Subject: small classroom robot that picks up blocks

Hello,

We supply robotics kits to a large maker of school equipment. The agreement is renewed each year and the lesson models change with it, so the pieces must come apart and serve again. We now need a small wheeled robot that pupils from ten years up build themselves. It follows a line, tells a block's colour before taking it, pinches the block, lifts it and carries it away. We expect 10,000 a year.

The blocks are solid, 20 to 28 mm wide and up to 50 g; some are painted smooth. They must rise at least 50 mm and may tilt. The lines are 20 mm wide, on flat printed mats. Mats curl, so whatever doesn't roll stays 2 mm clear of them. The robot should reach 0.3 m/s and measure its own travel in steps of 1 mm or finer.

It is stored in a tray: at most 300 mm long, 240 wide and 160 high with the gripper in any position, and 800 g. It will fall off 0.75 m desks and should still work.

It must join our existing parts, which are 1.5 mm thick with 3.7 mm holes at 8 mm pitch. Frame joints are made by hand and open again undamaged. Free sheet corners must be rounded.

The lessons run on the Arduino UNO R4 WiFi module (68.6 x 53.4 mm), loaded over USB-C. On USB power alone the wheels must not turn. Pupils start a program and read values without a computer. Schools already charge protected button-top 18650 cells, 68 mm long, outside the robot. It runs on these at 7.4 V, for a 90-minute lesson.

Please leave at least eight sockets free for further sensors; a sensor lead in the wrong one must do no harm. We also want fixing holes at the front for a forward-looking sensor, 60 mm or more above the mat.

Regards

---

**What the block and the mat ask for**

The block weighs 0.05 x 9.81 = 0.49 N. Held by friction between two faces, it needs a pinch of 0.49 / (2µ): 0.82 N at µ = 0.3, and more if the paint is slicker. The lift carries that weight at the fingertips. Driving means bringing about 0.75 kg to 0.3 m/s in a quarter of a second: 0.9 N, plus some 0.4 N of rolling drag, so 1.3 N in all.

**Two driven wheels, and the cells as counterweight**

Two driven wheels and a ball castor let the robot turn on the spot. Four driven wheels would add two gearmotors (82 g) and two wheels (about 70 g). That takes an estimated 700 g past the 800 g limit.

The axle stands 24 mm behind the middle and the castor 48 mm ahead of it. The gripper pulls weight forward, so the cell box stands across the tail. It would also fit under the deck, but then the wheels would carry only about 24 % of the loaded robot, by my mass estimate. At µ = 0.6 they would grip with 0.24 x 7.4 x 0.6 = 1.1 N, too little for 1.3 N. In the tail the share is about 39 %, which gives 1.7 N.

A block at the fingertips hangs at most 139 mm ahead of the castor: 0.49 x 139 = 68 N mm. The robot's own weight holds against this with roughly 6.9 x 40 = 275 N mm.

**Wheels that count their turns**

Each wheel needs 1.3 / 2 x 0.0325 = 0.021 N m. A bought 90:1 metal-geared motor is rated at 0.098 N m. Its 113 rpm on a 65 mm wheel gives 0.38 m/s free. A slotted disc on the wheel shaft with 20 slots would give steps of 10 mm. A 24-pole magnet on the motor's tail gives 12 pulses a turn, so 204 / (90 x 12) = 0.19 mm.

The ABS rim sits on the shaft's two flats over about 7 mm, behind a lead-in. The silicone tyre's beads are moulded 1 mm under the seat's radius, so they hold by stretch.

**One finger moves, the other stands still**

Two fingers geared to one servo would share its torque. With 0.07 N m rated and 85 mm to the tip, each would press with 0.41 N. With one finger fixed, the moving one presses with 0.07 / 0.085 = 0.82 N, and 2.35 N at stall. The price is that the block is pushed sideways against the fixed finger.

Silicone sleeves, 1 mm thick, cover the last 31 mm of both fingers. On bare metal, at µ = 0.3, a smooth block would ask for all of the rated 0.82 N; at µ = 0.6 it asks for 0.49 / 1.2 = 0.41 N. The sleeves are moulded 2 % under the finger's width, so they hold by stretch.

The gap between the sleeves is 29.5 mm when the fingers are parallel. A 28 mm block is therefore held with the fingers slightly closed toward their tips, and can't squeeze out forward. The moving finger opens 40 degrees and shuts 18 degrees past parallel, where the sleeved tips are 2 mm apart.

**Lifting about one axis**

A parallel linkage would keep the block level, but the block may tilt, so the gripper turns directly on a servo. The block needs 0.49 x 0.099 = 0.049 N m and the gripper itself about 0.01. A second micro servo, rated at 0.07, would have little in hand to start the lift. A standard metal-geared servo is rated at 0.8 N m.

The fingers swing from 7.5 degrees below level, 4.5 mm above the mat, to 92.5 degrees above it.

The servo bracket stands on a foot beam. The front channel's lower flange has only one row of holes, and a short beam would pivot about it. The beam therefore runs back to the rear channel, with rivets 96 mm apart, and an angle also ties it to the front channel's web.

**A perforated frame held by spreading rivets**

The frame's sheet pieces are 5052-H32 aluminium, 1.5 mm thick, with the kit's holes. The sheet comes to about 127 g; steel of the same thickness would add some 240 g and break the mass limit. At this volume the flat pieces are pierced and blanked, and the bent ones come from progressive dies with 1.5 mm inside bends.

An M3 screw leaves 0.7 mm of slack in a 3.7 mm hole until it is tight, and needs a tool and a nut. I use two-part PA6 rivets instead. The sleeve drops in, and a pin then spreads its four legs until they fill the hole. A fork, still to be drawn and added to the kit, levers the pin out again. Two lengths are enough: 32 short ones for about 3 mm, mostly two sheets, and 12 long ones for a sheet with a 3 mm moulded flange or servo ear. Motors, cell box and line sensor keep M3 screws.

**The controller as the frame's spine**

The ABS base is riveted to both cross channels and both motor brackets, and so closes the frame. The processor module plugs in under a carrier board. Four rests on the base's floor stand 0.5 mm below it, so a fall can't shake it off its pins.

The lid shows a small display and three keys. Of sixteen four-pin ports, four are used, and ten of the rest take sensors. All carry two signals, 5 V and ground in the same order. USB feeds the logic but no drive.

With everything stalled, the motors draw 1.64 A, the servos about 2.1 A from the cells and the module 0.3 A. That is 4 A, and the cells give 5 A.

A 5 A fuse sits on the cells' plus contact, ahead of the lead to the controller. Without it, only the cells' own protection would keep a crushed lead from burning a pupil. A blown fuse has to be soldered anew.

**Sensors at the nose**

The line board has ten sensors at 5 mm pitch, so a 20 mm line covers about four of them. It hangs 6.9 mm above the mat, under an upright whose holes reach 72.5 mm for a further sensor. The colour board looks forward from an arm on the right, outside the gripper. A tongue of the board hangs below the arm and carries the colour chip 12.5 mm above the mat, 7.5 mm below the top of a 20 mm cube. Level with the arm, at 32.5 mm, the chip would look over every block no taller than wide.

**Leads that follow the lift**

The gripper's lead leaves the moving part 5 mm from the lift axis, so it needs little slack. Drive leads end in a six-way plug at the motor, and both sides use the same lead.

**Building and repair**

Controller, nose, gripper with lift, tail and the two drives are built separately. The lift joins the nose first. The controller goes on top, then the tail and the drives are riveted to it. Wheels and plugs come last. Cells change by sliding the box cover off its catch, and a wheel comes off with one screw.

**Check against the brief**

- Size: met. 268 mm long with the fingers at full stretch, 212 wide, 146 high with them raised.
- Mass: 700 g by estimate, to be weighed.
- Speed: not shown for nearly empty cells. Pulling away leaves 0.38 x (1 - 0.021 / 0.18) = 0.34 m/s, but the motor's maker has to say at what voltage it reaches 113 rpm. If it falls short of 0.3 m/s, the gearbox needs a lower ratio.
- Travel steps: met, 0.19 mm.
- Block width: met for 20 to 28 mm. The rivet heads leave 31 mm of clear finger at the tips.
- 50 g: to be tested on smooth paint. With the sleeves at µ = 0.6 the block asks for 0.41 N, half the rated pinch of 0.82 N; the other half is in hand for jolts and slicker paint.
- Lift: met, over 100 mm with the block at the fingertips.
- Clearance: met. The castor's cup is lowest, at 3.0 mm.
- Line following: to be tested on the mats.
- Colour before gripping: missed for blocks under 12.5 mm high, which the chip looks over, otherwise to be tested. You would have to tell us your lowest block; if it is flatter, the tongue must carry the chip further down. The robot reads with the fingers shut, as an open one would cross the chip's view. The chip also sits 49 mm right of centre, so the robot lines up once to read and again to grip.
- Fall from a desk: missed if it lands on the fingertips, which bear about 8 N, hardly more than its weight; otherwise to be tested.
- Existing parts: met, with 1.5 mm sheet and 3.7 mm holes at 8 mm pitch. Joints by hand: to be tested with ten-year-olds for thumb force and repeated use; the controller's case, motors and their caps, cell box, line sensor, grip servo, servo discs and wheels need a screwdriver.
- Sheet corners: met, 1 mm radius or more.
- Module, USB rule, display and keys, 7.4 V cells: met.
- 90 minutes: allows 2.6 / 1.5 = 1.7 A on average. I expect about 1 A; to be tested.
- Free sockets: met, ten. Wrong port: met.
- Front fixing holes: met at 64.5 and 72.5 mm, though a raised gripper blocks the view. This stays open: if the sensor must also see while a block is carried, which we have to ask you, it needs holes to the side of the gripper.
- 10,000 a year: met by stamping and moulding.

One weak spot remains. The lift servo can bend the grip servo's cradle if the fingers are blocked. Beside its window the cradle has 11.5 x 1.5² / 6 = 4.3 mm³ of section, which yields at about 8 N on the fingertips, or 0.8 N m at the lift. The stall torque is 2.45 N m, so programs must not drive the fingers into an obstacle. A clutch between the lift servo and the gripper must slip at about 0.3 N m, five times what gripper and block ask for. It would also let the fingers fold when a fall strikes them from below; the load from other sides has to be worked out and may ask for stronger fingers. The clutch's spring and friction faces have to be worked out too, and its slip tried over many lifts.

The model that follows still lacks the lift's clutch and the rivets' fork, which hold up its release.

design.py (build123d, millimetres) builds the pieces and their assembly, and ends with product, the parts list, where each made piece names the folder of its shop programs. Its other words: bodies: what moves as one, the first standing still; joins: how the copies of a body hold; joints: a tree, each at 0 in the pose drawn; couples: gears, screws, belts and cables; rolls: how it runs on the floor; springs: their two ends; cables: drawn only; order: each copy with the way it comes from, and how far; show: about six seconds of the product at work; along: threaded on before the wire is fixed; yearly: how many are made in a year; spec: the ratings, loads, sizes and flows of such a product; drives: what moves each axis; tools: tool points with their payload; unit: two parts of one bought reducer or screw. Part 1 of 3:

FILE: design.py
"""Wheeled kit robot with a lift-and-pinch gripper. +x is forward, +y its left."""
import functools
import math
from typing import NamedTuple

from build123d import *


# ---- building system
GRID, HOLE, SHEET, BEND_R, CORNER_R = 8, 3.7, 1.5, 1.5, 4
FLANGE = 12                                  # outside height of a flange with one row of holes
STRIP_W = 10                                 # fingers and the legs of the corner bracket
CORNER_LEG, CORNER_ROW, CORNER_FLANGE_FROM = 37, 7, 12  # the flanges' holes stand 1 nearer to the bend
DRAFT, ROOT_R, SHUT_OFF = 1, 0.6, 4          # of mouldings; the lean of an edge along which cavity and core shut on each other

# ---- frame
AXLE_X, AXLE_Z = -24, 32.5
DECK_X, DECK_Y = 56, 56                      # outer faces of the channels and of the motor brackets
DECK_Z, BELLY_Z = AXLE_Z + 2 * GRID, AXLE_Z - 2 * GRID
RAIL_X, RAIL_Y = DECK_X - GRID, DECK_Y - GRID  # hole rows of the deck
ARM_L, UPRIGHT_L = 48, 64
FOOT_Y, FOOT_HOLES = 40, 21                  # the foot beam runs back under both channels
FOOT_UNDER = BELLY_Z - SHEET
MOTOR_BRACKET_X = -16

# ---- push rivets
SHANK_D, STEM_D, SLIT_W, COLLAR_T, LEG_ROOT = 3.6, 2.4, 0.7, 0.8, 0.2
LEG_T, LEG_TIP_T = (HOLE - STEM_D) / 2, 0.6  # stem and legs together fill the hole
KNEE, TAIL_L, FLARE = 0.15, 3.1, 17          # the legs bend outward from just inside the last sheet, and so press on the edge of its hole
THROAT_D, THROAT_AT = 1.1, 1.35              # narrowest bore of the sleeve as moulded, and its distance from the knee
PIN_RAMP, PIN_NOSE = 35, 2.3                 # back of the pin's bulb, from the axis, and the pin's length past the throat
SHORT_RIVET, LONG_RIVET = (2 * SHEET, 7.9, 1.2), (3 * SHEET, 8.5, 1.6)  # grip, head diameter, head height

# ---- gearmotor: the shaft is z, the motor lies toward +x
GEAR_REAR, GEAR_FRONT, GEAR_W, GEAR_T = -11.5, 25, 22.4, 19
GEAR_SCREW_X, GEAR_SCREW_Y, GEAR_PEG_X = 20.5, 8.75, 11
SHAFT_D, SHAFT_FLAT, SHAFT_OUT = 5.4, 3.7, 9   # TT wheel shaft
CAN_D, CAN_FLAT, CAN_END, SPINDLE_D = 20.4, 15.4, 51, 2  # 130-size motor
MOTOR_TAB_Y, GEAR_RATIO, LAST_GEAR_D = 6, 90, 18.6
CAP_REAR, CAP_STEP, CAP_FRONT, CAP_WALL = 33.5, 56, 63.5, 1.3
CAP_R, CAP_NOSE_R, CAP_FLAT = 11.7, 9.3, 10
CAP_BOX_REAR, CAP_BOX_W, CAP_BOX_H = 49.3, 17.2, 16.7
CAP_PIP_X, CAP_PIP_Y, CAP_PIP_D, GEAR_SEAM = 53.5, CAP_R - 0.8, 2.2, -6.5
CAP_SCREW_X, CAP_BOSS_D, CAP_SEAT = 60.2, 4.4, 8.9
ENCODER_R, ENCODER_TAB_W, ENCODER_TAB_L, ENCODER_SOCKET_X = 7.6, 13.6, 15.2, 9
MAGNET_X, MAGNET_D, MAGNET_T, MAGNET_HUB_D = 54.2, 12, 3, 5
MOTOR_Y = DECK_Y + GEAR_T / 2

# ---- wheel: z = 0 is its inner face
WHEEL_Y, WHEEL_W, TYRE_R, TYRE_WALL, TYRE_DISH, SHOULDER_R = 79.5, 26.5, AXLE_Z, 2.5, 0.6, 3
RIM_LIP_R, RIM_SEAT_R, RIM_LIP_T, RIM_WALL = 26.2, 24.8, 1.2, 1.6
TYRE_STRETCH = 1                             # the beads are moulded 4 % under their seat
HUB_D, HUB_END, HUB_FACE, HUB_CAP_R, SPOKE_FOOT = 9.4, -3.5, 20.5, 7, 20
SPOKE_PAIRS, SPOKE_W, TREAD_COUNT, TREAD_W, TREAD_DEPTH = 5, 2, 24, 0.6, 0.3
SHAFT_END = MOTOR_Y + GEAR_T / 2 + SHAFT_OUT - WHEEL_Y
HUB_FLOOR = 2
RIGHT_WHEEL_TURN, LEFT_WHEEL_TURN = 32, 7

# ---- controller
CASE_L, CASE_W, CASE_WALL, CASE_CORNER = 104, 84, 2, 5
BASE_H, BASE_FLOOR, BASE_FLANGE_T, BASE_W = 6, 1.8, 3, 106
LID_H, LID_BEVEL, LID_LEDGE, LID_DRAFT = 22.5, 2, 2.4, 1.4
LID_Z = DECK_Z + BASE_H
PCB = 1.6
BOARD_L, BOARD_W, BOARD_CORNER, BOARD_Z = 96, 78, 4, 67.4
BOARD_TOP = BOARD_Z + PCB
POSTS = [(x, y) for x in (-44.5, 44.5) for y in (-34.5, 34.5)]
POST_FLOOR = 2
PORT_MID, PORT_Y, SERVO_PORT_Y, MOTOR_PORT_Y, I2C_X = 5.5, 30.5, 32.9, 34.1, 41.3
PORT_STEPS = (-12, -4, 4, 12)
SERVO_STEP, ENCODER_STEP, MOTOR_STEP = 18.8, 25.5, 32.2
GROUPS = [(-1, -1), (-1, 1), (1, -1), (1, 1)]  # right rear, left rear, right front, left front
ENCODER_PORTS = [(PORT_MID + a * ENCODER_STEP, b * PORT_Y) for a, b in GROUPS]
SERVO_PORTS = [(PORT_MID + a * SERVO_STEP, b * SERVO_PORT_Y) for a, b in GROUPS]
MOTOR_PORTS = [(PORT_MID + a * MOTOR_STEP, b * MOTOR_PORT_Y) for a, b in GROUPS]
SIDE_PORTS = [(PORT_MID + step, side * PORT_Y) for side in (-1, 1) for step in PORT_STEPS]
I2C_PORTS = [(I2C_X, step) for step in PORT_STEPS]
KEYS, KEY_L, KEY_W, SWITCH_H = [(-40.4, 25), (-44.3, -24.5), (-35.6, -24.5)], 6.4, 9.4, 4.3
SWITCH_BODY_H, BUTTON_D, KEY_TRAVEL, KEY_PLAY = 3.5, 3.5, 0.25, 0.35  # 6 x 6 tact switch, and the room over a key's flange
DISPLAY_X, BEZEL_L, BEZEL_W, BEZEL_T = -40.2, 10.4, 27, 1
BEZEL_GATE_Y, GATE_ROOM = 12.3, 2            # the gate on the bezel's back, and the room that the lid leaves round it
JACK_X, JACK_Y, JACK_DROP = -51.5, -10, 6.5
JACK_SLOTS = [(JACK_X + 13.7, JACK_Y, 90), (JACK_X + 7.7, JACK_Y, 90), (JACK_X + 10.7, JACK_Y + 4.7, 0)]  # x, y and way of the DC socket's three tags
DISPLAY_L, DISPLAY_W, DISPLAY_END, GLASS_L, GLASS_W = 38, 12, -18.3, 30, 11.5  # 0.91 inch module, from the middle of its lit area
DISPLAY_PINS_Y, GLASS_END = DISPLAY_END + 1.5, DISPLAY_END + 5
USB_X, USB_Y, USB_DROP, DFU_Y, DFU_DROP = -51.15, 15.5, 5.9, 25.5, 4.7
USB_L, USB_W, USB_FOOT, USB_LEGS = 10, 8.9, 3.8, (4.8, 9)  # the raised socket, and from its mouth the start of its foot and its two pairs of shell legs
PANEL_Y, PANEL_H, PANEL_DEPTH = 27.5, 10.8, 0.4  # sunk field of the rear wall, where a USB plug's body seats
LID_SLIDE = 1.4                              # the board slides back by this, and its USB socket enters the wall
MODULE_X, MODULE_GAP = 10, 11
MODULE_HOLES = [(-20.3, -24.1), (-19.1, 24.1), (31.8, -19.1), (31.8, 8.9)]  # mounting holes of the Arduino UNO, from its middle
REST_D, REST_BORE, REST_PLAY = 4.8, 2.6, 0.5  # the base's rests under the bare lands of these holes, and the room over them
MODULE_USB = (-35.5, 11.5, 1.6 - MODULE_GAP)  # mouth of the module's own USB-C socket
LINK_X, LINK_Y = -30.5, 27                   # socket of the lead that takes the rear wall's USB port on to the module
PH_PITCH, PH_H, PH_FLOOR, PLUG_H, HEADER_PITCH, HEADER_H, HEADER_PLUG_H = 2, 6, 1.2, 6.8, 2.54, 2.5, 14
PH_W, PH_OFFSET = 4.5, 0.55                  # JST PH: the pins stand off the body's middle, toward the key slot

# What the PH sockets carry, from pin 1 on. Boards and leads both follow these lists.
# All sixteen ports have two signals, 5 V and ground in the same order, so a lead in the wrong port does no harm
SENSOR_PINS, ENCODER_PINS, LINK_PINS = ("SDA", "SCL", "+5V", "GND"), ("A", "B", "+5V", "GND"), ("VBUS", "USB-", "USB+", "GND")
MOTOR_PINS = ("GND", "+5V", "B", "A", "M+", "M-")

BOX_L, BOX_W, BOX_H, BOX_SEAM, BOX_WALL, BOX_Z = 90, 43, 22, 12.5, 1.5, 26.5
BOX_SCREW_X, BOX_SCREW_Y, BOX_SEAT_D, BOX_ROOT_R = 40, 2, 5.8, 0.5
LATCH_W, LATCH_HIGH, LATCH_LOW, BARB = 10, 19, 7.5, 0.5
TONGUE_T, TONGUE_GAP, TONGUE_SLIT, TONGUE_LEAD = 1.5, 0.9, 1, 3.1  # springy catch of the cover: thickness, room to the wall, room at its sides, lead-in
MOUTH_L, MOUTH_FLARE = 2, 0.3                # at the cover's open end its side walls flare on the inside, where the mould's halves meet
LEAD_Y, LEAD_D, GROMMET_W, GROMMET_H, GROMMET_LIP = -14.6, 1.6, 4.6, 3, 1.2  # the lead's strain relief in the end wall
CELL_D, CELL_L, CELL_Y, CELL_Z = 18.4, 68, 10, 10.75
CONTACT_X, CONTACT_T, CONTACT_H, CONTACT_W, BRIDGE_W = 36.5, 0.3, 14.6, 18.4, 39.2
SILL_Z, CELL_BUTTON = 5.5, 1.5               # the sill holds the contacts clear of the screws' heads
TOOTH_X, TOOTH_L, TOOTH_H = -5.5, 2, 0.5     # barbs on the contacts' edges
SPRING_D, SPRING_WIRE, SPRING_FREE = 7, 0.6, 9
SPRING_L = 2 * CONTACT_X - CELL_L
FUSE_D, FUSE_L, FUSE_PIN, FUSE_AXIS, FUSE_FROM, FUSE_END = 2.4, 7, 0.7, 1.5, 0.8, 9.3  # its axis stands off the contact's back; body and straight pin are measured from the bent pin
FUSE_Y, FUSE_Z = -2.4, 18.4                  # the bent pin's foot on the plus contact

# ---- lift servo (standard size) and grip servo (micro size): the output is z, the ears stand on z = 0
LIFT_X, LIFT_Z, LIFT_POSE, GRIP_POSE = 88, 47.5, 32.5, -2
SERVO_L, SERVO_W, SERVO_MID, SERVO_EARS, SERVO_EAR_Y, SERVO_EAR_T, SERVO_EAR_HOLE = 40, 20, -9.5, 49.5, 5, 3, 4.4
SERVO_BOTTOM, SERVO_BAND, SERVO_TOP, SERVO_BOSS, SERVO_TIP = -24, (-18, -1.5), 10.7, 14.5, 19
SERVO_BRACKET_L = 78
MICRO_L, MICRO_W, MICRO_MID, MICRO_EARS, MICRO_EAR_T = 22.6, 12, -5.5, 27.8, 2.3
MICRO_BOTTOM, MICRO_TOP, MICRO_BOSS, MICRO_TIP = -18, 6.5, 10.5, 14
BIG_SPLINE, SMALL_SPLINE = (5.9, 25, 0.3), (4.8, 21, 0.25)  # diameter, teeth and tooth depth of the servo splines
LIFT_DISC_D, LIFT_DISC_T, LIFT_DISC_SEAT, GRIP_DISC_D, GRIP_DISC_SEAT = 44, 3, 2.5, 30, 1.7  # the grip disc turns clear of the lift disc's face

# ---- carrier, in its own frame: x along the fingers, origin on the lift axis
CARRIER_BACK, CARRIER_Y, CRADLE_L = -24, 16, 48
CRADLE_FRONT = CARRIER_BACK + SHEET + CRADLE_L
GRIP_X, GRIP_DISC_Z = CRADLE_FRONT - 2 * GRID, -17.5
CORNER_X, CORNER_Y, CORNER_Z = CRADLE_FRONT + SHEET, 3 * GRID - CORNER_ROW, -4 * GRID
LONG_FINGER, SHORT_FINGER = 11, 7            # holes
SLEEVE_L, SLEEVE_T, SLEEVE_STRETCH = 31, 1, 0.1  # of the fingertips' sleeves: length on the finger, wall, and how far each side is moulded under the finger's edge

# ---- sensors and castor
COLOUR_L, COLOUR_W, COLOUR_X = 28, 24, DECK_X + ARM_L
COLOUR_MID, COLOUR_SOCKET_X = -1, 4.5        # from the rivets toward the gripper; the open finger swings past board and plug
COLOUR_DROP = 20                             # the chip hangs this far below the board's middle, to face low blocks
LINE_L, LINE_W, LINE_X, LINE_CHANNELS, LINE_PITCH, LINE_SOCKET_X = 34, 58, 75, 10, 5, 2
LINE_SCREW_X, SPACER_H = DECK_X + GRID, 8
LINE_Z = BELLY_Z - SPACER_H - PCB
BALL_D, CASTOR_D = 12, 16


def row(count):
    """Places of a centred row of grid holes."""
    return [(k - (count - 1) / 2) * GRID for k in range(count)]


def field(columns, rows):
    return [(x, y, HOLE) for x in row(columns) for y in row(rows)]


class Fold(NamedTuple):
    """A perforated sheet with its outer face on z = 0 and flanges that rise at its two y edges."""
    length: float
    edges: tuple
    flanges: tuple
    holes: list
    flange_holes: list = []                  # x, height above the outer face
    windows: list = []                       # x, y, length, width
    corner: float = CORNER_R


def flanged(columns, rows):
    half = (rows + 1) * GRID / 2
    return Fold(columns * GRID, (-half, half), (FLANGE, FLANGE), field(columns, rows), [(x, GRID) for x in row(columns)])


def flat(columns, rows):
    return Fold(columns * GRID, (-rows * GRID / 2, rows * GRID / 2), (0, 0), field(columns, rows))


CROSS_CHANNEL, SENSOR_ARM, UPRIGHT, BACK_PLATE = flanged(13, 3), flanged(3, 5), flanged(3, 7), flanged(3, 3)
FLAT_PLATE, BATTERY_PLATE = flat(3, 5), flat(11, 5)
SERVO_WINDOW_Y = LIFT_Z - SERVO_MID - BELLY_Z - SERVO_BRACKET_L / 2
SERVO_BRACKET = Fold(32, (-SERVO_BRACKET_L / 2, SERVO_BRACKET_L / 2), (FLANGE + GRID, FLANGE + GRID),
                     [(a * SERVO_EAR_Y, SERVO_WINDOW_Y + b * SERVO_EARS / 2, HOLE) for a in (-1, 1) for b in (-1, 1)],
                     [(x, h) for x in row(3) for h in (GRID, 2 * GRID)], [(0, SERVO_WINDOW_Y, SERVO_W + 0.6, SERVO_L + 0.6)], 5)
CRADLE_WINDOW_Y = GRIP_X + MICRO_MID - (CRADLE_FRONT - CRADLE_L / 2)
SERVO_CRADLE = flanged(3, 5)._replace(holes=[(0, CRADLE_WINDOW_Y + b * MICRO_EARS / 2, 2.2) for b in (-1, 1)],
                                      windows=[(0, CRADLE_WINDOW_Y, MICRO_W + 0.5, MICRO_L + 0.8)])  # long enough to tip the servo in, lead first
MOTOR_SHIFT = AXLE_X - MOTOR_BRACKET_X       # the holes are mirrored, so one bracket serves both sides
MOTOR_BRACKET = Fold(48, (-12.5, 2 * GRID), (0, FLANGE),
                     [hole for a in (-1, 1) for hole in (*((a * (GEAR_SCREW_X + MOTOR_SHIFT), b * GEAR_SCREW_Y, 3.1) for b in (-1, 1)),
                                                         (a * (GEAR_PEG_X + MOTOR_SHIFT), 0, HOLE), *((a * 2.5 * GRID, y, HOLE) for y in row(3)))],
                     [(x, GRID) for x in row(5)], corner=2)
FOOT_BEAM = Fold(FOOT_HOLES * GRID, (-GRID, 1.5 * GRID), (0, FLANGE), field(FOOT_HOLES, 2), [(x, GRID) for x in row(FOOT_HOLES)])
FINGER_ANGLE = Fold(3 * GRID, (-GRID / 2, GRID), (0, FLANGE), field(3, 1), [(x, GRID) for x in row(3)], corner=3)
CORNER_HOLES = [GRID * k for k in range(1, 5)]


# ---- features that many pieces share
def pad(x0, x1, y0, y1, z, height, taper=0, radius=0, mode=Mode.ADD):
    """Extrudes a rectangle from the level z, up or down, narrowing by the taper."""
    with BuildSketch(Plane.XY.offset(z)) as sketch:
        with Locations(((x0 + x1) / 2, (y0 + y1) / 2)):
            RectangleRounded(x1 - x0, y1 - y0, radius) if radius else Rectangle(x1 - x0, y1 - y0)
    return extrude(sketch.sketch, abs(height), dir=(0, 0, math.copysign(1, height)), mode=mode) if not taper else \
        extrude(sketch.sketch if height > 0 else -sketch.sketch.face(), abs(height), taper=taper, mode=mode)


def pins(places, diameter, z, height, taper=0, mode=Mode.ADD):
    """Round bosses or holes from the level z, up or down, narrowing by the taper."""
    ends = (diameter / 2, diameter / 2 - abs(height) * math.tan(math.radians(taper)))
    with Locations(*[(x, y, z + height / 2) for x, y in places]):
        return Cone(*ends[::1 if height > 0 else -1], abs(height), mode=mode) if taper else Cylinder(ends[0], abs(height), mode=mode)


def rod(diameter, x0, x1, y=0, z=0, mode=Mode.ADD):
    """A cylinder along x."""
    with Locations(((x0 + x1) / 2, y, z)):
        return Cylinder(diameter / 2, x1 - x0, rotation=(0, 90, 0), mode=mode)


def turned(points, mode=Mode.ADD):
    """Revolves an outline of (radius, z) about z."""
    with BuildSketch(Plane.XZ) as sketch:
        with BuildLine():
            Polyline(*points, close=True)
        make_face()
    return revolve(sketch.sketch, Axis.Z, mode=mode)


def side_profile(points, width, mode=Mode.ADD):
    """Extrudes an outline of (x, z) to both sides of y = 0."""
    with BuildSketch(Plane.XZ) as sketch:
        with BuildLine():
            Polyline(*points, close=True)
        make_face()
    return extrude(sketch.sketch, width / 2, both=True, mode=mode)


def octagon(length, width, cut, z=0):
    a, b = length / 2, width / 2
    with BuildSketch(Plane.XY.offset(z)) as sketch:
        Polygon((a, b - cut), (a - cut, b), (cut - a, b), (-a, b - cut), (-a, cut - b), (cut - a, -b), (a - cut, -b), (a, cut - b), align=None)
    return sketch.sketch


def spline_section(size, z, play=0):
    diameter, teeth, depth = size
    with BuildSketch(Plane.XY.offset(z)) as sketch:
        radii = [diameter / 2 + play - depth * (k % 2) for k in range(2 * teeth)]
        Polygon(*[(r * math.cos(k * math.pi / teeth), r * math.sin(k * math.pi / teeth)) for k, r in enumerate(radii)], align=None)
    return sketch.sketch


def double_flat(diameter, across, plane):
    with BuildSketch(plane) as sketch:
        Circle(diameter / 2)
        Rectangle(diameter + 1, across, mode=Mode.INTERSECT)
    return sketch.sketch


def round_floor(part, z, radius=ROOT_R):
    """Rounds all edges that lie on the level z: the roots of walls and bosses."""
    fillet([edge for edge in part.edges() if all(abs((edge @ t).Z - z) < 0.01 for t in (0, 0.5, 1))], radius)


def lean(height, angle=DRAFT):
    return height * math.tan(math.radians(angle))


# ---- perforated aluminium
def folded(fold):
    (y0, y1), (h0, h1) = fold.edges, fold.flanges
    with BuildPart() as part:
        with BuildSketch(Plane.YZ) as section:
            with Locations((y0, 0)):
                Rectangle(y1 - y0, SHEET, align=Align.MIN)
            for y, height in ((y0, h0), (y1 - SHEET, h1)):
                if height:
                    with Locations((y, 0)):
                        Rectangle(SHEET, height, align=Align.MIN)
            for y, inward, height in ((y0, 1, h0), (y1, -1, h1)):
                if height:
                    fillet(section.vertices().sort_by_distance((y + inward * SHEET, SHEET, 0))[0], BEND_R)
                    fillet(section.vertices().sort_by_distance((y, 0, 0))[0], BEND_R + SHEET)
        extrude(amount=fold.length / 2, both=True)
        tips = [(y0 + SHEET / 2, h0) if h0 else (y0, SHEET / 2), (y1 - SHEET / 2, h1) if h1 else (y1, SHEET / 2)]
        fillet([part.edges().sort_by(lambda edge: (edge.center() - Vector(end * fold.length / 2, y, z)).length)[0] for end in (-1, 1) for y, z in tips], fold.corner)
        with BuildSketch():
            for x, y, diameter in fold.holes:
                with Locations((x, y)):
                    Circle(diameter / 2)
            for x, y, length, width in fold.windows:
                with Locations((x, y)):
                    RectangleRounded(length, width, 0.8)
        extrude(amount=SHEET, mode=Mode.SUBTRACT)
        if fold.flange_holes:
            with BuildSketch(Plane.XZ):
                with Locations(*fold.flange_holes):
                    Circle(HOLE / 2)
            extrude(amount=y1 - y0, both=True, mode=Mode.SUBTRACT)
    return part.part


def make_cross_channel():
    return folded(CROSS_CHANNEL)


def make_sensor_arm():
    return folded(SENSOR_ARM)


def make_upright():
    return folded(UPRIGHT)  # its lower flange carries the line sensor


def make_back_plate():
    return folded(BACK_PLATE)


def make_flat_plate():
    return folded(FLAT_PLATE)


def make_battery_plate():
    return folded(BATTERY_PLATE)


def make_servo_bracket():
    return folded(SERVO_BRACKET)


def make_servo_cradle():
    return folded(SERVO_CRADLE)


def make_motor_bracket():
    return folded(MOTOR_BRACKET)


def make_foot_beam():
    return folded(FOOT_BEAM)


def make_finger_angle():
    return folded(FINGER_ANGLE)


def finger(count):
    with BuildPart() as part:
        with BuildSketch():
            SlotCenterToCenter((count - 1) * GRID, STRIP_W)
            with GridLocations(GRID, 0, count, 1):
                Circle(HOLE / 2, mode=Mode.SUBTRACT)
        extrude(amount=SHEET)
    return part.part


def make_long_finger():
    return finger(LONG_FINGER)


def make_short_finger():
    return finger(SHORT_FINGER)


def make_finger_sleeve():
    """Drawn over a finger's round end, whose centre is the origin."""
    back, outer, inner = STRIP_W / 2 - SLEEVE_L, STRIP_W / 2 + SLEEVE_T, STRIP_W / 2 - SLEEVE_STRETCH
    with BuildPart() as part:
        for half, start, z, height, mode in ((outer, back, -SLEEVE_T, SHEET + 2 * SLEEVE_T, Mode.ADD), (inner, back - 1, 0, SHEET, Mode.SUBTRACT)):
            pad(start, 0, -half, half, z, height, mode=mode)
            pins([(0, 0)], 2 * half, z, height, mode=mode)
    return part.part


def make_corner_bracket():
    """An L of two strips, each with a flange on its outer edge."""
    near, far, height = GRID - STRIP_W / 2, GRID + STRIP_W / 2, CORNER_ROW + GRID / 2
    with BuildPart() as part:
        with BuildSketch(Plane.YZ.offset(CORNER_FLANGE_FROM)) as section:
            Polygon((0, 0), (near, 0), (near, SHEET), (SHEET, SHEET), (SHEET, height), (0, height), align=None)
            with Locations((near, 0)):
                Rectangle(STRIP_W, SHEET, align=Align.MIN)
            fillet(section.vertices().sort_by_distance((SHEET, SHEET, 0))[0], BEND_R)
            fillet(section.vertices().sort_by_distance((0, 0, 0))[0], BEND_R + SHEET)
        extrude(amount=CORNER_LEG - CORNER_FLANGE_FROM)
        tips = [(CORNER_FLANGE_FROM, SHEET / 2, height), (CORNER_LEG, SHEET / 2, height), (CORNER_LEG, far, SHEET / 2)]
        fillet([part.edges().sort_by(lambda edge: (edge.center() - Vector(tip)).length)[0] for tip in tips], CORNER_R)
        with BuildSketch(Plane.XZ):
            with Locations(*[(x, CORNER_ROW) for x in CORNER_HOLES[1:]]):
                Circle(HOLE / 2)
        extrude(amount=-SHEET, mode=Mode.SUBTRACT)
        mirror(about=Plane((0, 0, 0), z_dir=(1, -1, 0)))
        pad(near, far, near, far, 0, SHEET)
        fillet([part.edges().filter_by(Axis.Z).sort_by_distance((at, at, SHEET / 2))[0] for at in (near, far)], 1)
        pins([(x, GRID) for x in CORNER_HOLES] + [(GRID, y) for y in CORNER_HOLES[1:]], HOLE, 0, SHEET, mode=Mode.SUBTRACT)
    return part.part


# ---- expanding push rivets: the sleeve slips in straight; the pin then spreads its four legs, which fill the holes and wedge the sheets against the collar
def on_tail(grip, depth, below, flare):
    """Radius and z of a point of a leg that lies so deep under its outer face and so far past the knee."""
    sin, cos = math.sin(math.radians(flare)), math.cos(math.radians(flare))
    return (HOLE if flare else SHANK_D) / 2 + below * sin - depth * cos, KNEE - grip - below * cos - depth * sin


def throat(grip, flare):
    return on_tail(grip, (SHANK_D - THROAT_D) / 2, THROAT_AT, flare)


def sleeve_bore(grip, flare):
    """From the throat up to the collar's top."""
    radius, knee = on_tail(grip, 0, 0, flare)
    return [throat(grip, flare), (radius - LEG_T, knee), (radius - LEG_T, -LEG_ROOT - 0.3), (STEM_D / 2 + 0.03, -LEG_ROOT + 0.1), (STEM_D / 2 + 0.05, COLLAR_T)]


def rivet_sleeve(grip, head, _, flare=FLARE):
    """As its pin sets it; without flare, as it is moulded."""
    radius, knee = on_tail(grip, 0, 0, flare)
    tip = [on_tail(grip, depth, below, flare) for depth, below in ((0, TAIL_L - 0.4), (0.15, TAIL_L), (LEG_TIP_T, TAIL_L))]
    gape = SLIT_W / 2 + (TAIL_L + 1) * math.tan(math.radians(flare)) / math.sqrt(2)
    slit = [(SLIT_W / 2, -LEG_ROOT), (SLIT_W / 2, knee), (gape, knee - TAIL_L - 1)]
    with BuildPart() as part:
        turned([(head / 2, COLLAR_T - 0.05), (head / 2, 0.04), (radius, 0), (radius, knee), *tip, *sleeve_bore(grip, flare)])
        for plane in (Plane.XZ, Plane.YZ):
            with BuildSketch(plane):
                Polygon(*slit[::-1], *[(-x, z) for x, z in slit], align=None)
            extrude(amount=head / 2, both=True, mode=Mode.SUBTRACT)
    return part.part


def rivet_pin(grip, head, height):
    """The legs' throat clicks into the waist behind the bulb. The head is undercut for the fork that levers the pin out over the bulb's ramp."""
    (waist, z), stem = throat(grip, FLARE), STEM_D / 2
    neck, knee, ramp = z - COLLAR_T, KNEE - grip - COLLAR_T, (stem - waist) / math.tan(math.radians(PIN_RAMP))
    with BuildPart() as part:
        with BuildSketch(Plane.XZ):
            with BuildLine():
                Polyline((0, height), (0, neck - PIN_NOSE), (THROAT_D / 2, neck - PIN_NOSE), (stem, neck - 0.8), (stem, neck - ramp), (waist, neck),
                         (stem, knee), (stem, 0), (head / 2 - 0.8, 0), (head / 2, 0.2), (head / 2, height - 0.6))
                ThreePointArc((head / 2, height - 0.6), (head / 2 - 0.4, height - 0.25), (head / 2 - 1.4, height))
                Line((head / 2 - 1.4, height), (0, height))
            make_face()
        revolve(axis=Axis.Z)
    return part.part


def make_short_sleeve():
    return rivet_sleeve(*SHORT_RIVET)


def make_short_pin():
    return rivet_pin(*SHORT_RIVET)


def make_long_sleeve():
    return rivet_sleeve(*LONG_RIVET)


def make_long_pin():
    return rivet_pin(*LONG_RIVET)


# ---- wheel
SPOKE_TOP = [(0, HUB_FACE), (HUB_CAP_R, HUB_FACE), (15, WHEEL_W - 2.2), (15.2, WHEEL_W - 1.7)]  # up to the step at half length
SPOKE_CROWN = [SPOKE_TOP[-1], (19.5, WHEEL_W - 0.8), (RIM_SEAT_R - 0.5, WHEEL_W - 1.8)]
SPOKE_UNDER = [(0, HUB_FACE - 3), (HUB_CAP_R, HUB_FACE - 4), (17, SPOKE_FOOT), (RIM_SEAT_R - 0.5, SPOKE_FOOT)]


def make_rim():
    bore = RIM_SEAT_R - RIM_WALL
    with BuildPart() as spokes:
        with BuildSketch(Plane.XY.offset(HUB_FACE - 5)):
            with PolarLocations(0, SPOKE_PAIRS):
                for side in (-1, 1):
                    bar = [(5, side * 0.7), (RIM_SEAT_R, side * 3.2), (RIM_SEAT_R, side * (3.2 + SPOKE_W)), (5, side * (0.7 + SPOKE_W))]
                    Polygon(*bar[::side], align=None)
        extrude(amount=WHEEL_W - HUB_FACE + 5, taper=DRAFT)
        pins([(0, 0)], 2 * HUB_CAP_R + 0.6, HUB_FACE - 5, 7, DRAFT)
        with BuildSketch(Plane.XZ):
            with BuildLine():
                Polyline(SPOKE_CROWN[-1], *SPOKE_UNDER[::-1], *SPOKE_TOP)
                ThreePointArc(*SPOKE_CROWN)
            make_face()
        revolve(axis=Axis.Z, mode=Mode.INTERSECT)
    with BuildPart() as part:
        turned([(bore + lean(SPOKE_FOOT), 0), (RIM_LIP_R, 0), (RIM_LIP_R, RIM_LIP_T), (RIM_SEAT_R, RIM_LIP_T), (RIM_SEAT_R, WHEEL_W - RIM_LIP_T),
                (RIM_LIP_R, WHEEL_W - RIM_LIP_T), (RIM_LIP_R, WHEEL_W), (bore + 1, WHEEL_W), (bore + 0.1, WHEEL_W - 1.4), (bore, SPOKE_FOOT)])
        add(spokes.part)
        pins([(0, 0)], HUB_D, HUB_FACE - 2, HUB_END - HUB_FACE + 2, 0.6)
        # socket for the TT shaft, with a lead-in
        extrude(double_flat(SHAFT_D + 0.12, SHAFT_FLAT + 0.12, Plane.XY.offset(HUB_END)), SHAFT_END - HUB_END, mode=Mode.SUBTRACT)
        pins([(0, 0)], SHAFT_D + 0.8, HUB_END, 1.4, 45, Mode.SUBTRACT)
        pins([(0, 0)], 2.2, SHAFT_END, HUB_FLOOR, mode=Mode.SUBTRACT)
        pins([(0, 0)], 4.6, HUB_FACE, SHAFT_END + HUB_FLOOR - HUB_FACE, 0.6, Mode.SUBTRACT)
        with PolarLocations(4.9, SPOKE_PAIRS, 180 / SPOKE_PAIRS):
            pins([(0, 0)], 2.2, HUB_FACE, -1.5, mode=Mode.SUBTRACT)
    return part.part


def tread_arc(sink=0):
    return (TYRE_R - sink, SHOULDER_R), (TYRE_R - TYRE_DISH - sink, WHEEL_W / 2), (TYRE_R - sink, WHEEL_W - SHOULDER_R)


@functools.cache
def tyre_hollow():
    """The air inside the tyre, down to the axis."""
    with BuildPart() as part:
        with BuildSketch(Plane.XZ) as section:
            with BuildLine():
                low, middle, high = tread_arc(TYRE_WALL)
                ThreePointArc(low, middle, high)
                Polyline(high, (0, high[1]), (0, low[1]), low)
            make_face()
            fillet(section.vertices().group_by(Axis.X)[-1], 1)
        revolve(axis=Axis.Z)
    return part.part


@functools.cache
def make_tyre():
    lip, bead, seat = RIM_LIP_R + 0.05, RIM_LIP_T + 0.02, RIM_SEAT_R - TYRE_STRETCH
    with BuildPart() as skin:
        with BuildSketch(Plane.XZ):
            with BuildLine():
                low, middle, high = tread_arc(TREAD_DEPTH)
                ThreePointArc(low, middle, high)
                Polyline(high, (TYRE_R + 2, high[1]), (TYRE_R + 2, low[1]), low)
            make_face()
        revolve(axis=Axis.Z)
    with BuildPart() as motif:
        with BuildSketch(Plane((TYRE_R - 3, 0, WHEEL_W / 2), (0, 1, 0), (1, 0, 0))):
            for stroke in (((-2.4, 4), (0.6, 2.8), (3.4, 2.9)), ((4.3, 3.6), (3.7, 6), (0.8, 8)), ((1.5, 4.8), (-2, 7), (-4, 9.6))):
                for side in (-1, 1):
                    SlotArc(Edge.make_three_point_arc(*[(along, side * across) for along, across in stroke]), TREAD_W)
        extrude(amount=5)
        add(skin.part, mode=Mode.INTERSECT)
    with BuildPart() as part:
        with BuildSketch(Plane.XZ):
            with BuildLine():
                low, middle, high = tread_arc()
                ThreePointArc(low, middle, high)
                RadiusArc(high, (TYRE_R - SHOULDER_R, WHEEL_W), -SHOULDER_R)
                Polyline((TYRE_R - SHOULDER_R, WHEEL_W), (lip, WHEEL_W), (lip, WHEEL_W - bead), (seat, WHEEL_W - bead),
                         (seat, bead), (lip, bead), (lip, 0), (TYRE_R - SHOULDER_R, 0))
                RadiusArc((TYRE_R - SHOULDER_R, 0), low, -SHOULDER_R)
            make_face()
        revolve(axis=Axis.Z)
        add(tyre_hollow(), mode=Mode.SUBTRACT)
        floor = TYRE_R - TYRE_DISH - TREAD_DEPTH
        turned([(r, (WHEEL_W + side * TREAD_W) / 2) for r, side in ((floor, -1), (TYRE_R, -1), (TYRE_R, 1), (floor, 1))], Mode.SUBTRACT)
        with PolarLocations(0, TREAD_COUNT, 180 / TREAD_COUNT):
            add(motif.part, mode=Mode.SUBTRACT)
    return part.part


# ---- gearmotor, bought, and its encoder
def make_gearbox():
    with BuildPart() as part:
        pad(GEAR_REAR, GEAR_FRONT, -GEAR_W / 2, GEAR_W / 2, -GEAR_T / 2, GEAR_T)
        fillet(part.edges().filter_by(Axis.Z).group_by(Axis.X)[0], 4)
        extrude(double_flat(GEAR_W - 0.1, GEAR_T - 0.6, Plane.YZ.offset(GEAR_FRONT)), CAP_REAR - GEAR_FRONT - 0.1)
        pad(GEAR_REAR - 5.2, GEAR_REAR, -2.6, 2.6, -1.3, 2.6)                 # lug
        pins([(GEAR_REAR - 2.8, 0)], 2.6, -2, 4, mode=Mode.SUBTRACT)
        pad(28, 31, -2.6, 2.6, GEAR_T / 2 - 1, 3)                            # strap hook
        pins([(GEAR_PEG_X, 0)], HOLE - 0.2, -GEAR_T / 2, -SHEET)
        pins([(GEAR_SCREW_X, side * GEAR_SCREW_Y) for side in (-1, 1)], 3.1, -GEAR_T / 2, GEAR_T, mode=Mode.SUBTRACT)
        for side in (-1, 1):                                                 # seams of the neck and of the gear cover, with its pry notch
            edge = side * GEAR_W / 2
            pad(GEAR_FRONT, CAP_REAR, edge - 0.25, edge + 0.25, -0.1, 0.2, mode=Mode.SUBTRACT)
            pad(GEAR_REAR, GEAR_FRONT, edge - 0.25, edge + 0.25, GEAR_SEAM - 0.1, 0.2, mode=Mode.SUBTRACT)
            pad(-6, -3, edge - 0.8, edge + 0.8, GEAR_SEAM - 0.8, 0.8, mode=Mode.SUBTRACT)
        pins([(0, 0)], SHAFT_D + 0.08, GEAR_T / 2, 1.5 - GEAR_T, mode=Mode.SUBTRACT)
        pins([(0, 0)], LAST_GEAR_D + 0.6, -1.1, 2.2, mode=Mode.SUBTRACT)
        rod(SPINDLE_D + 0.08, 0, CAP_REAR, mode=Mode.SUBTRACT)
        extrude(double_flat(CAN_D, CAN_FLAT, Plane.YZ.offset(GEAR_FRONT + 1)), CAP_REAR - GEAR_FRONT, mode=Mode.SUBTRACT)
    return part.part


def make_gearbox_shaft():
    tip = GEAR_T / 2 + SHAFT_OUT
    with BuildPart() as part:
        pins([(0, 0)], SHAFT_D, GEAR_T / 2 + 0.5, 1.1 - GEAR_T)
        extrude(double_flat(SHAFT_D, SHAFT_FLAT, Plane.XY.offset(GEAR_T / 2)), SHAFT_OUT)
        pins([(0, 0)], LAST_GEAR_D, -1, 2)
        pins([(0, 0)], 2, tip, -7.5, mode=Mode.SUBTRACT)
    return part.part


def make_motor_can():
    with BuildPart() as part:
        extrude(double_flat(CAN_D, CAN_FLAT, Plane.YZ.offset(GEAR_FRONT + 1)), CAN_END - GEAR_FRONT - 1)
        rod(13.2, GEAR_FRONT + 4, CAN_END - 6, mode=Mode.SUBTRACT)
        rod(SPINDLE_D + 0.08, GEAR_FRONT, CAN_END, mode=Mode.SUBTRACT)
        for side in (-1, 1):
            rod(1, CAN_END, CAN_END + PCB + 0.6, side * MOTOR_TAB_Y)
    return part.part


def make_motor_rotor():
    with BuildPart() as part:
        rod(SPINDLE_D, LAST_GEAR_D / 2 + 0.4, MAGNET_X + MAGNET_T)
        rod(12.6, GEAR_FRONT + 4.2, CAN_END - 6.2)
    return part.part


def make_encoder_magnet():
    with BuildPart() as part:
        rod(MAGNET_D, MAGNET_X, MAGNET_X + MAGNET_T)
        rod(MAGNET_HUB_D, MAGNET_X, MAGNET_X + MAGNET_T, mode=Mode.SUBTRACT)
    return part.part


def make_magnet_hub():
    """The nylon hub takes the press fit on the spindle, which the brittle ring would not bear."""
    with BuildPart() as part:
        rod(MAGNET_HUB_D, MAGNET_X, MAGNET_X + MAGNET_T)
        rod(SPINDLE_D - 0.04, MAGNET_X, MAGNET_X + MAGNET_T, mode=Mode.SUBTRACT)
        chamfer(part.edges().filter_by(GeomType.CIRCLE).group_by(SortBy.RADIUS)[0], 0.3)
    return part.part


def make_encoder_board():
    with BuildPart() as part:
        with BuildSketch():
            with BuildLine():
                Polyline((ENCODER_TAB_L, -ENCODER_TAB_W / 2), (ENCODER_TAB_L, ENCODER_TAB_W / 2), (0, ENCODER_R))
                ThreePointArc((0, ENCODER_R), (-ENCODER_R, 0), (0, -ENCODER_R))
                Line((0, -ENCODER_R), (ENCODER_TAB_L, -ENCODER_TAB_W / 2))
            make_face()
            Circle(1.5, mode=Mode.SUBTRACT)
            with Locations((0, -MOTOR_TAB_Y), (0, MOTOR_TAB_Y)):
                Circle(0.55, mode=Mode.SUBTRACT)
        extrude(amount=PCB)
    return part.part


def barrel(radius, x0, x1, height):
    """Half a drum along x on z = 0, with a flat top and drafted ends."""
    with BuildPart() as part:
        rod(2 * radius, x0 - 1, x1 + 1)
        pad(x0, x1, -radius - 1, radius + 1, 0, height, DRAFT, mode=Mode.INTERSECT)
    return part.part


@functools.cache
def cap_room(outer):
    with BuildPart() as part:
        add(barrel(CAN_D / 2 + 0.05, CAP_REAR - 3, CAP_STEP - CAP_WALL, CAN_FLAT / 2 + 0.05))
        add(barrel(CAP_NOSE_R - CAP_WALL, CAN_END + 2, CAP_FRONT - CAP_WALL, CAN_FLAT / 2 + 0.05))
        if outer:
            pad(CAP_BOX_REAR + CAP_WALL, CAP_FRONT - CAP_WALL, CAP_WALL - CAP_BOX_W / 2, CAP_BOX_W / 2 - CAP_WALL, 0, CAP_BOX_H - CAP_WALL, DRAFT)
    return part.part


def cap_window():
    """Clears the socket's pins behind the encoder board."""
    with BuildPart() as part:
        pad(CAP_BOX_REAR - 0.2, CAN_END + 0.2, -6.5, 6.5, 0, CAP_FLAT + 3, 0.5)
    return part.part


def cap_half(outer):
    with BuildPart() as part:
        add(barrel(CAP_R, CAP_REAR, CAP_STEP, CAP_FLAT))
        add(barrel(CAP_NOSE_R, CAN_END + 2, CAP_FRONT, CAP_FLAT))
        if outer:
            pad(CAP_BOX_REAR, CAP_FRONT, -CAP_BOX_W / 2, CAP_BOX_W / 2, 0, CAP_BOX_H, DRAFT)
            pips = [(CAP_PIP_X, side * CAP_PIP_Y) for side in (-1, 1)]       # pips beside the seam
            pins(pips, CAP_PIP_D, 0, 2.5, DRAFT)
            pins(pips, CAP_PIP_D - 2 * lean(2.5), 2.5, 0.6, 45)
        with BuildPart(mode=Mode.SUBTRACT):
            add(cap_room(outer))
            pins([(CAP_SCREW_X, 0)], CAP_BOSS_D + 2 * lean(CAP_BOX_H, 0.5), CAP_BOX_H, -CAP_BOX_H, 0.5, Mode.SUBTRACT)  # screw boss
        for y in (-3.4, 3.4):                                                # vents over the motor
            pad(36.5, 39.5, y - 1.2, y + 1.2, CAN_FLAT / 2, 3, mode=Mode.SUBTRACT)
        pad(43, 48, -4, 4, CAN_FLAT / 2, CAP_FLAT - CAN_FLAT / 2, mode=Mode.SUBTRACT)
        if outer:
            pad(CAN_END + PCB - 0.2, CAN_END + PCB + 5.2, -7.03, 7.03, CAP_BOX_H, -CAP_WALL, mode=Mode.SUBTRACT)
            add(cap_window(), mode=Mode.SUBTRACT)
            pins([(CAP_SCREW_X, 0)], 1.82, 0, CAP_BOX_H - CAP_WALL, 0.5, Mode.SUBTRACT)
        else:
            pins([(CAP_SCREW_X, 0)], 2.4, 0, CAP_SEAT, mode=Mode.SUBTRACT)
            pins([(CAP_SCREW_X, 0)], CAP_BOSS_D + 0.2, CAP_SEAT, 1, mode=Mode.SUBTRACT)
    return part.part


def make_outer_cap():
    return cap_half(True)


def make_inner_cap():
    return cap_half(False)


# ---- controller
def lid_shape(inset):
    top, cut = LID_H - inset, CASE_CORNER - 0.6 * inset
    length, width, narrow = CASE_L - 2 * inset, CASE_W - 2 * inset, 2 * lean(LID_H - LID_BEVEL, LID_DRAFT)
    bevel = LID_BEVEL - 0.6 * inset
    with BuildPart() as part:
        loft([octagon(length, width, cut), octagon(length - narrow, width - narrow, cut, top - bevel),
              octagon(length - narrow - 2 * bevel, width - narrow - 2 * bevel, cut - 0.6 * bevel, top)], ruled=True)
    return part.part


def make_lid():
    under = LID_H - CASE_WALL
    windows = [(x, y, 5.3, 12.8) for x, y in ENCODER_PORTS + SIDE_PORTS] + [(x, y, 12.8, 5.3) for x, y in I2C_PORTS]
    windows += [(x, y, 3.5, 8.3) for x, y in SERVO_PORTS] + [(x, y, 3.5, 5.7) for x, y in MOTOR_PORTS]
    with BuildPart() as part:
        add(lid_shape(0))
        pad(-CASE_L / 2, CASE_L / 2, -CASE_W / 2, CASE_W / 2, 0, LID_LEDGE, LID_DRAFT, 1.5)
        add(lid_shape(CASE_WALL), mode=Mode.SUBTRACT)
        pins(POSTS, 5.2, under, BOARD_TOP - LID_Z - under, DRAFT)            # screw bosses
        round_floor(part, under)
        pins(POSTS, 1.75, BOARD_TOP - LID_Z, 6.6, mode=Mode.SUBTRACT)
        with BuildSketch(Plane.XY.offset(under)):
            for x, y, length, width in windows:
                with Locations((x, y)):
                    Rectangle(length, width)
            with Locations(*KEYS):
                RectangleRounded(KEY_L + 0.3, KEY_W + 0.3, 0.8)
            with Locations((DISPLAY_X, 0)):
                Rectangle(BEZEL_L - 4, BEZEL_W - 4)
                Rectangle(GATE_ROOM, 2 * BEZEL_GATE_Y + GATE_ROOM)           # clears the bezel's gate either way round
        extrude(amount=CASE_WALL, mode=Mode.SUBTRACT)
        pad(DISPLAY_X - BEZEL_L / 2 - 0.1, DISPLAY_X + BEZEL_L / 2 + 0.1, -BEZEL_W / 2 - 0.1, BEZEL_W / 2 + 0.1, LID_H, -BEZEL_T, radius=0.9, mode=Mode.SUBTRACT)
        add(jack_notch(), mode=Mode.SUBTRACT)
        add(rear_ports(), mode=Mode.SUBTRACT)
    return part.part


def jack_notch():
    with BuildPart() as part:
        pad(-CASE_L / 2 - 2, -CASE_L / 2 + 4, JACK_Y - 5, JACK_Y + 5, 0, BOARD_Z - LID_Z + 0.2, DRAFT)
    return part.part


def rear_ports():
    """The sunk field with the USB-C opening and the pin hole of the boot key."""
    with BuildPart() as part:
        with BuildSketch(Plane.XZ.offset(-PANEL_Y)):
            floor = PANEL_DEPTH - CASE_L / 2
            Polygon((-CASE_L / 2 - 1, 0), (floor, 0), (floor + lean(PANEL_H, LID_DRAFT), PANEL_H), (-CASE_L / 2 - 1, PANEL_H), align=None)
        extrude(amount=PANEL_Y - JACK_Y)
        with BuildSketch(Plane.YZ.offset(-CASE_L / 2 - 1)):
            with Locations((USB_Y, BOARD_Z - LID_Z - USB_DROP)):
                RectangleRounded(10, 4.2, 1.6)
            with Locations((DFU_Y, BOARD_Z - LID_Z - DFU_DROP)):
                Circle(0.8)
        extrude(amount=4.5)
    return part.part


def make_base():
    post_top = BOARD_Z - DECK_Z
    rail_holes = [(x, y) for x in row(13)[::2] for y in (-RAIL_Y, RAIL_Y)]
    rests, rest_top = [(MODULE_X + x, y) for x, y in MODULE_HOLES], post_top - MODULE_GAP - PCB - REST_PLAY
    with BuildPart() as part:
        pad(-CASE_L / 2, CASE_L / 2, -BASE_W / 2, BASE_W / 2, 0, BASE_FLANGE_T, DRAFT, 3)
        pad(-CASE_L / 2, CASE_L / 2, -CASE_W / 2, CASE_W / 2, 0, BASE_H, DRAFT, 1.5)
        pad(CASE_WALL - CASE_L / 2, CASE_L / 2 - CASE_WALL, CASE_WALL - CASE_W / 2, CASE_W / 2 - CASE_WALL, BASE_H, BASE_FLOOR - BASE_H, DRAFT, 1, Mode.SUBTRACT)
        pins(POSTS, 7.8, BASE_FLOOR, post_top - BASE_FLOOR, DRAFT)           # hollow posts for the board and lid
        pins(rests, REST_D, BASE_FLOOR, rest_top - BASE_FLOOR, DRAFT)        # hollow rests keep the module from sliding off its pins
        round_floor(part, BASE_FLOOR)
        pins(rests, REST_BORE, rest_top, BASE_FLOOR - rest_top, DRAFT, Mode.SUBTRACT)
        for side in (-1, 1):                                                 # ribs that locate the lid
            for at in (-25, 25):
                near, far = sorted((side * (CASE_W / 2 - CASE_WALL - 0.15), side * (CASE_W / 2 - 6)))
                pad(at - 0.7, at + 0.7, near, far, BASE_FLOOR, BASE_H + 2 - BASE_FLOOR, DRAFT)
                near, far = sorted((side * (CASE_W / 2 - 1), side * (CASE_W / 2 - 4)))
                pad(at - 0.6, at + 0.6, near, far, BASE_FLOOR, BASE_H - BASE_FLOOR - 0.5)
        pins(POSTS, 5, 0, post_top - POST_FLOOR, 0.8, Mode.SUBTRACT)
        pins(POSTS, 2.4, post_top, -POST_FLOOR, mode=Mode.SUBTRACT)
        pins(rail_holes, HOLE, 0, BASE_FLANGE_T, mode=Mode.SUBTRACT)
        pins([(x, y) for x in row(11)[::2] for y in (-RAIL_Y, RAIL_Y)], 5.5, BASE_FLANGE_T, -0.1, mode=Mode.SUBTRACT)  # ejector marks
    return part.part


def make_key():
    """z = 0 is the lid's underside; the stem stands on the switch's button, and the flange keeps the key in."""
    button = BOARD_TOP + SWITCH_H - (LID_Z + LID_H - CASE_WALL)
    with BuildPart() as part:
        pad(-KEY_L / 2, KEY_L / 2, -KEY_W / 2 - 1, KEY_W / 2 + 1, -KEY_PLAY, -1, radius=0.7)
        pad(-KEY_L / 2, KEY_L / 2, -KEY_W / 2, KEY_W / 2, -KEY_PLAY, CASE_WALL + KEY_PLAY, radius=0.7)
        for side in (-1, 1):                                                 # cored out on both sides of the stem
            pad(1.2 - KEY_L / 2, KEY_L / 2 - 1.2, *sorted((side * 0.6, side * (KEY_W / 2 - 1.2))), -KEY_PLAY - 1, CASE_WALL + KEY_PLAY - 0.3, DRAFT, mode=Mode.SUBTRACT)
        pad(-2, 2, -0.6, 0.6, -1, button + 1)
    return part.part


def make_bezel():
    with BuildPart() as part:
        with BuildSketch():
            RectangleRounded(BEZEL_L, BEZEL_W, 0.8)
            Rectangle(5.8, 22.6, mode=Mode.SUBTRACT)                         # round the lit area of 5.6 x 22.4
        extrude(amount=BEZEL_T)
    return part.part

def make_carrier_board():
    with BuildPart() as part:
        extrude(octagon(BOARD_L, BOARD_W, BOARD_CORNER), PCB)
        pins(POSTS, 2.4, 0, PCB, mode=Mode.SUBTRACT)
        with BuildSketch():
            for x, y, turn in JACK_SLOTS:
                with Locations((x, y)):
                    SlotOverall(3, 1, rotation=turn)
        extrude(amount=PCB, mode=Mode.SUBTRACT)
    return part.part


def make_processor_module():
    """Arduino UNO R4 WiFi; z = 0 is the top of its stacked headers."""
    with BuildPart() as part:
        pad(-34.3, 34.3, -26.7, 26.7, -MODULE_GAP, -PCB, radius=1.5)
        pins(MODULE_HOLES, 3.2, -MODULE_GAP, -PCB, mode=Mode.SUBTRACT)
        pad(-16.8, 30.5, 22.9, 25.4, 0, -MODULE_GAP)
        pad(-7.6, 30.5, -25.4, -22.9, 0, -MODULE_GAP)
        x, y, _ = MODULE_USB
        pad(x, x + 7.5, y - 4.5, y + 4.5, -MODULE_GAP, 3.2)                  # USB-C
        with BuildSketch(Plane(MODULE_USB, (0, 1, 0), (1, 0, 0))):
            RectangleRounded(8.3, 2.6, 1)
        extrude(amount=6.2, mode=Mode.SUBTRACT)
        pad(-36, -22, -23.5, -14.5, -MODULE_GAP, 10.6)                       # barrel socket
        pad(-26, -10.6, -2, 18.5, -MODULE_GAP, 2.4)                          # radio
        pad(12, 22, 6, 16, -MODULE_GAP, 1.5)                                 # processor
        pad(0, 27, -18, 0, -MODULE_GAP, 0.6)                                 # lamp matrix
    return part.part


def make_display():
    """The origin lies under the middle of the lit area. One bare end of its board passes under a key's flange."""
    with BuildPart() as part:
        pad(-DISPLAY_W / 2, DISPLAY_W / 2, DISPLAY_END, DISPLAY_END + DISPLAY_L, HEADER_H, 1.2)
        pad(-GLASS_W / 2, GLASS_W / 2, GLASS_END, GLASS_END + GLASS_L, HEADER_H + 1.2, 1.8)
        pad(-5.1, 5.1, DISPLAY_PINS_Y - 1.3, DISPLAY_PINS_Y + 1.3, 0, HEADER_H)  # four-pin header
        pad(-5.1, 5.1, 15, 17, 0, HEADER_H)                                  # foam foot
    return part.part


def make_key_switch():
    with BuildPart() as part:
        pad(-3, 3, -3, 3, 0, SWITCH_BODY_H)
        pins([(0, 0)], BUTTON_D + 0.1, SWITCH_BODY_H, -1.5, mode=Mode.SUBTRACT)
    return part.part


def make_key_button():
    with BuildPart() as part:
        pins([(0, 0)], BUTTON_D, SWITCH_BODY_H - 1, SWITCH_H - SWITCH_BODY_H + 1)
        chamfer(part.edges().sort_by(Axis.Z)[-1], 0.15)
    return part.part


def make_power_socket():
    """Takes the 5.5 x 2.1 barrel plug; hangs under z = 0 with its mouth at x = 0."""
    with BuildPart() as part:
        pad(0, 14.4, -4.5, 4.5, 0, -11)
        rod(5.5, 0, 9.5, z=-JACK_DROP, mode=Mode.SUBTRACT)
        rod(2.1, 2, 9.5, z=-JACK_DROP)
    return part.part


def make_power_plug():
    with BuildPart() as part:
        rod(5.5, -1, 9.5)
        rod(2.1, 1.5, 9.5, mode=Mode.SUBTRACT)
        rod(8, -3.5, -0.6)
        with BuildPart():
            pad(-13.5, -3, -10, 5, -4.8, 9.6)
            fillet(edges(), 2.4)
        with Locations((-9, -10, 0)):
            for k in range(4):                                               # ribbed strain relief
                with Locations((0, -1 - 2.4 * k, 0)):
                    Cylinder(3.9 - 0.35 * k, 1.5, rotation=(90, 0, 0))
            with Locations((0, -4, 0)):
                Cylinder(2.3, 10, rotation=(90, 0, 0))
    return part.part


def make_usb_socket():
    """USB-C receptacle on a raised foot; hangs under z = 0 with its mouth at x = 0."""
    with BuildPart() as part:
        with BuildSketch(Plane.YZ):
            with Locations((0, -USB_DROP)):
                RectangleRounded(USB_W, 3.2, 1.2)
        extrude(amount=USB_L)
        pad(USB_FOOT, USB_L, -USB_W / 2, USB_W / 2, 0, -USB_DROP)
        with BuildSketch(Plane.YZ):
            with Locations((0, -USB_DROP)):
                RectangleRounded(8.3, 2.6, 1)
                Rectangle(6.6, 0.7, mode=Mode.SUBTRACT)
        extrude(amount=6.2, mode=Mode.SUBTRACT)
    return part.part


USB_PLUG_T, USB_PLUG_L = 8, 12


def make_usb_plug():
    """Right-angle USB-C plug in the module's socket, whose mouth is x = 0; its wires leave toward -y."""
    with BuildPart() as part:
        pad(-0.4 - USB_PLUG_T, -0.4, -USB_PLUG_L, 6, -3, 6)
        fillet(part.edges(), 1)
        with BuildSketch(Plane.YZ.offset(-0.4)):
            RectangleRounded(8.34, 2.4, 1)                                   # the socket's springs grip it
        extrude(amount=6.6)
        pad(-2.7 - USB_PLUG_T / 2, 1.9 - USB_PLUG_T / 2, -USB_PLUG_L, 2 - USB_PLUG_L, -0.6, 1.2, mode=Mode.SUBTRACT)
    return part.part


# ---- JST PH sockets and plugs (2.0 pitch) and pin headers (2.54 pitch): the row lies along x, the plug comes from +z
def along(count, pitch):
    return [((k - (count - 1) / 2) * pitch, 0) for k in range(count)]


def ph_socket(ways, height):
    half = ways * PH_PITCH / 2
    with BuildPart() as part:
        pad(-half - 0.95, half + 0.95, -PH_W / 2, PH_W / 2, 0, height)
        pad(-half - 0.4, half + 0.4, -1.7, 1.7, height, PH_FLOOR - PH_H, mode=Mode.SUBTRACT)
        pad(1.7 - half, half - 1.7, 1, PH_W / 2, height, -3.6, mode=Mode.SUBTRACT)  # key slot
        for x, y in along(ways, PH_PITCH):
            pad(x - 0.25, x + 0.25, PH_OFFSET - 0.25, PH_OFFSET + 0.25, height + PH_FLOOR - PH_H, 3.4)
    return part.part


def ph_plug(ways):
    half = ways * PH_PITCH / 2
    with BuildPart() as part:
        pad(-half - 0.42, half + 0.42, -1.7, 1.7, 0, PLUG_H)                 # a little longer than the socket, which grips it
        pad(-half - 0.9, half + 0.9, -PH_W / 2, PH_W / 2, PLUG_H, -1.2)
        pad(1.9 - half, half - 1.9, 1.7, 2.2, PLUG_H, -4.5)                  # key
        for x, y in along(ways, PH_PITCH):
            pad(x - 0.25, x + 0.25, PH_OFFSET - 0.25, PH_OFFSET + 0.25, 0, 3.6, mode=Mode.SUBTRACT)
            pad(x - 0.75, x + 0.75, -0.9, 0.9, PLUG_H, -1.5, mode=Mode.SUBTRACT)
    return part.part


SIDE_SOCKET_L, SIDE_SOCKET_Z = 7.6, PH_W / 2


def make_port_socket():
    with BuildPart() as part:
        add(ph_socket(4, PH_H))
        for side in (-1, 1):                                                 # hold-down ears
            pad(side * 5.4 - 0.55, side * 5.4 + 0.55, -1.2, 1.2, 0, PH_H - 0.8)
    return part.part


def make_sensor_socket():
    return ph_socket(4, SIDE_SOCKET_L)


def make_link_socket():
    with BuildPart() as part:
        add(ph_socket(4, SIDE_SOCKET_L))
        for side in (-1, 1):                                                 # solder tabs
            pad(side * 5.4 - 0.55, side * 5.4 + 0.55, -PH_W / 2, 1, SIDE_SOCKET_L, -3.2)
    return part.part


def make_motor_socket():
    return ph_socket(6, SIDE_SOCKET_L)


def make_four_way_plug():
    return ph_plug(4)


def make_six_way_plug():
    return ph_plug(6)


def header(ways):
    with BuildPart() as part:
        pad(-ways * HEADER_PITCH / 2, ways * HEADER_PITCH / 2, -1.27, 1.27, 0, HEADER_H)
        for x, y in along(ways, HEADER_PITCH):
            pad(x - 0.32, x + 0.32, -0.32, 0.32, HEADER_H, 5.4)
    return part.part


def header_plug(ways):
    with BuildPart() as part:
        pad(-ways * HEADER_PITCH / 2, ways * HEADER_PITCH / 2, -1.3, 1.3, 0, HEADER_PLUG_H)
        for x, y in along(ways, HEADER_PITCH):
            pad(x - 0.32, x + 0.32, -0.3, 0.3, 0, 6, mode=Mode.SUBTRACT)     # the contact pinches the 0.64 pin
            pad(x - 0.9, x + 0.9, -0.9, 0.9, HEADER_PLUG_H, -2, mode=Mode.SUBTRACT)
            pad(x - 0.6, x + 0.6, 1, 1.3, 6.5, 3.5, mode=Mode.SUBTRACT)       # latch window
    return part.part


def make_servo_header():
    return header(3)


def make_motor_header():
    return header(2)


def make_servo_plug():
    return header_plug(3)


def make_motor_plug():
    return header_plug(2)


# ---- battery box
BOX_END = BOX_WALL - BOX_L / 2                                               # inside of the tall end wall


def latch_window(end, top):
    with BuildPart() as part:
        with BuildSketch(Plane.YZ.offset(end * (BOX_L / 2 - 1))):
            with Locations((0, top - 1.7)):
                Rectangle(LATCH_W + 1, 3.6)
        extrude(amount=1.2, both=True)
    return part.part
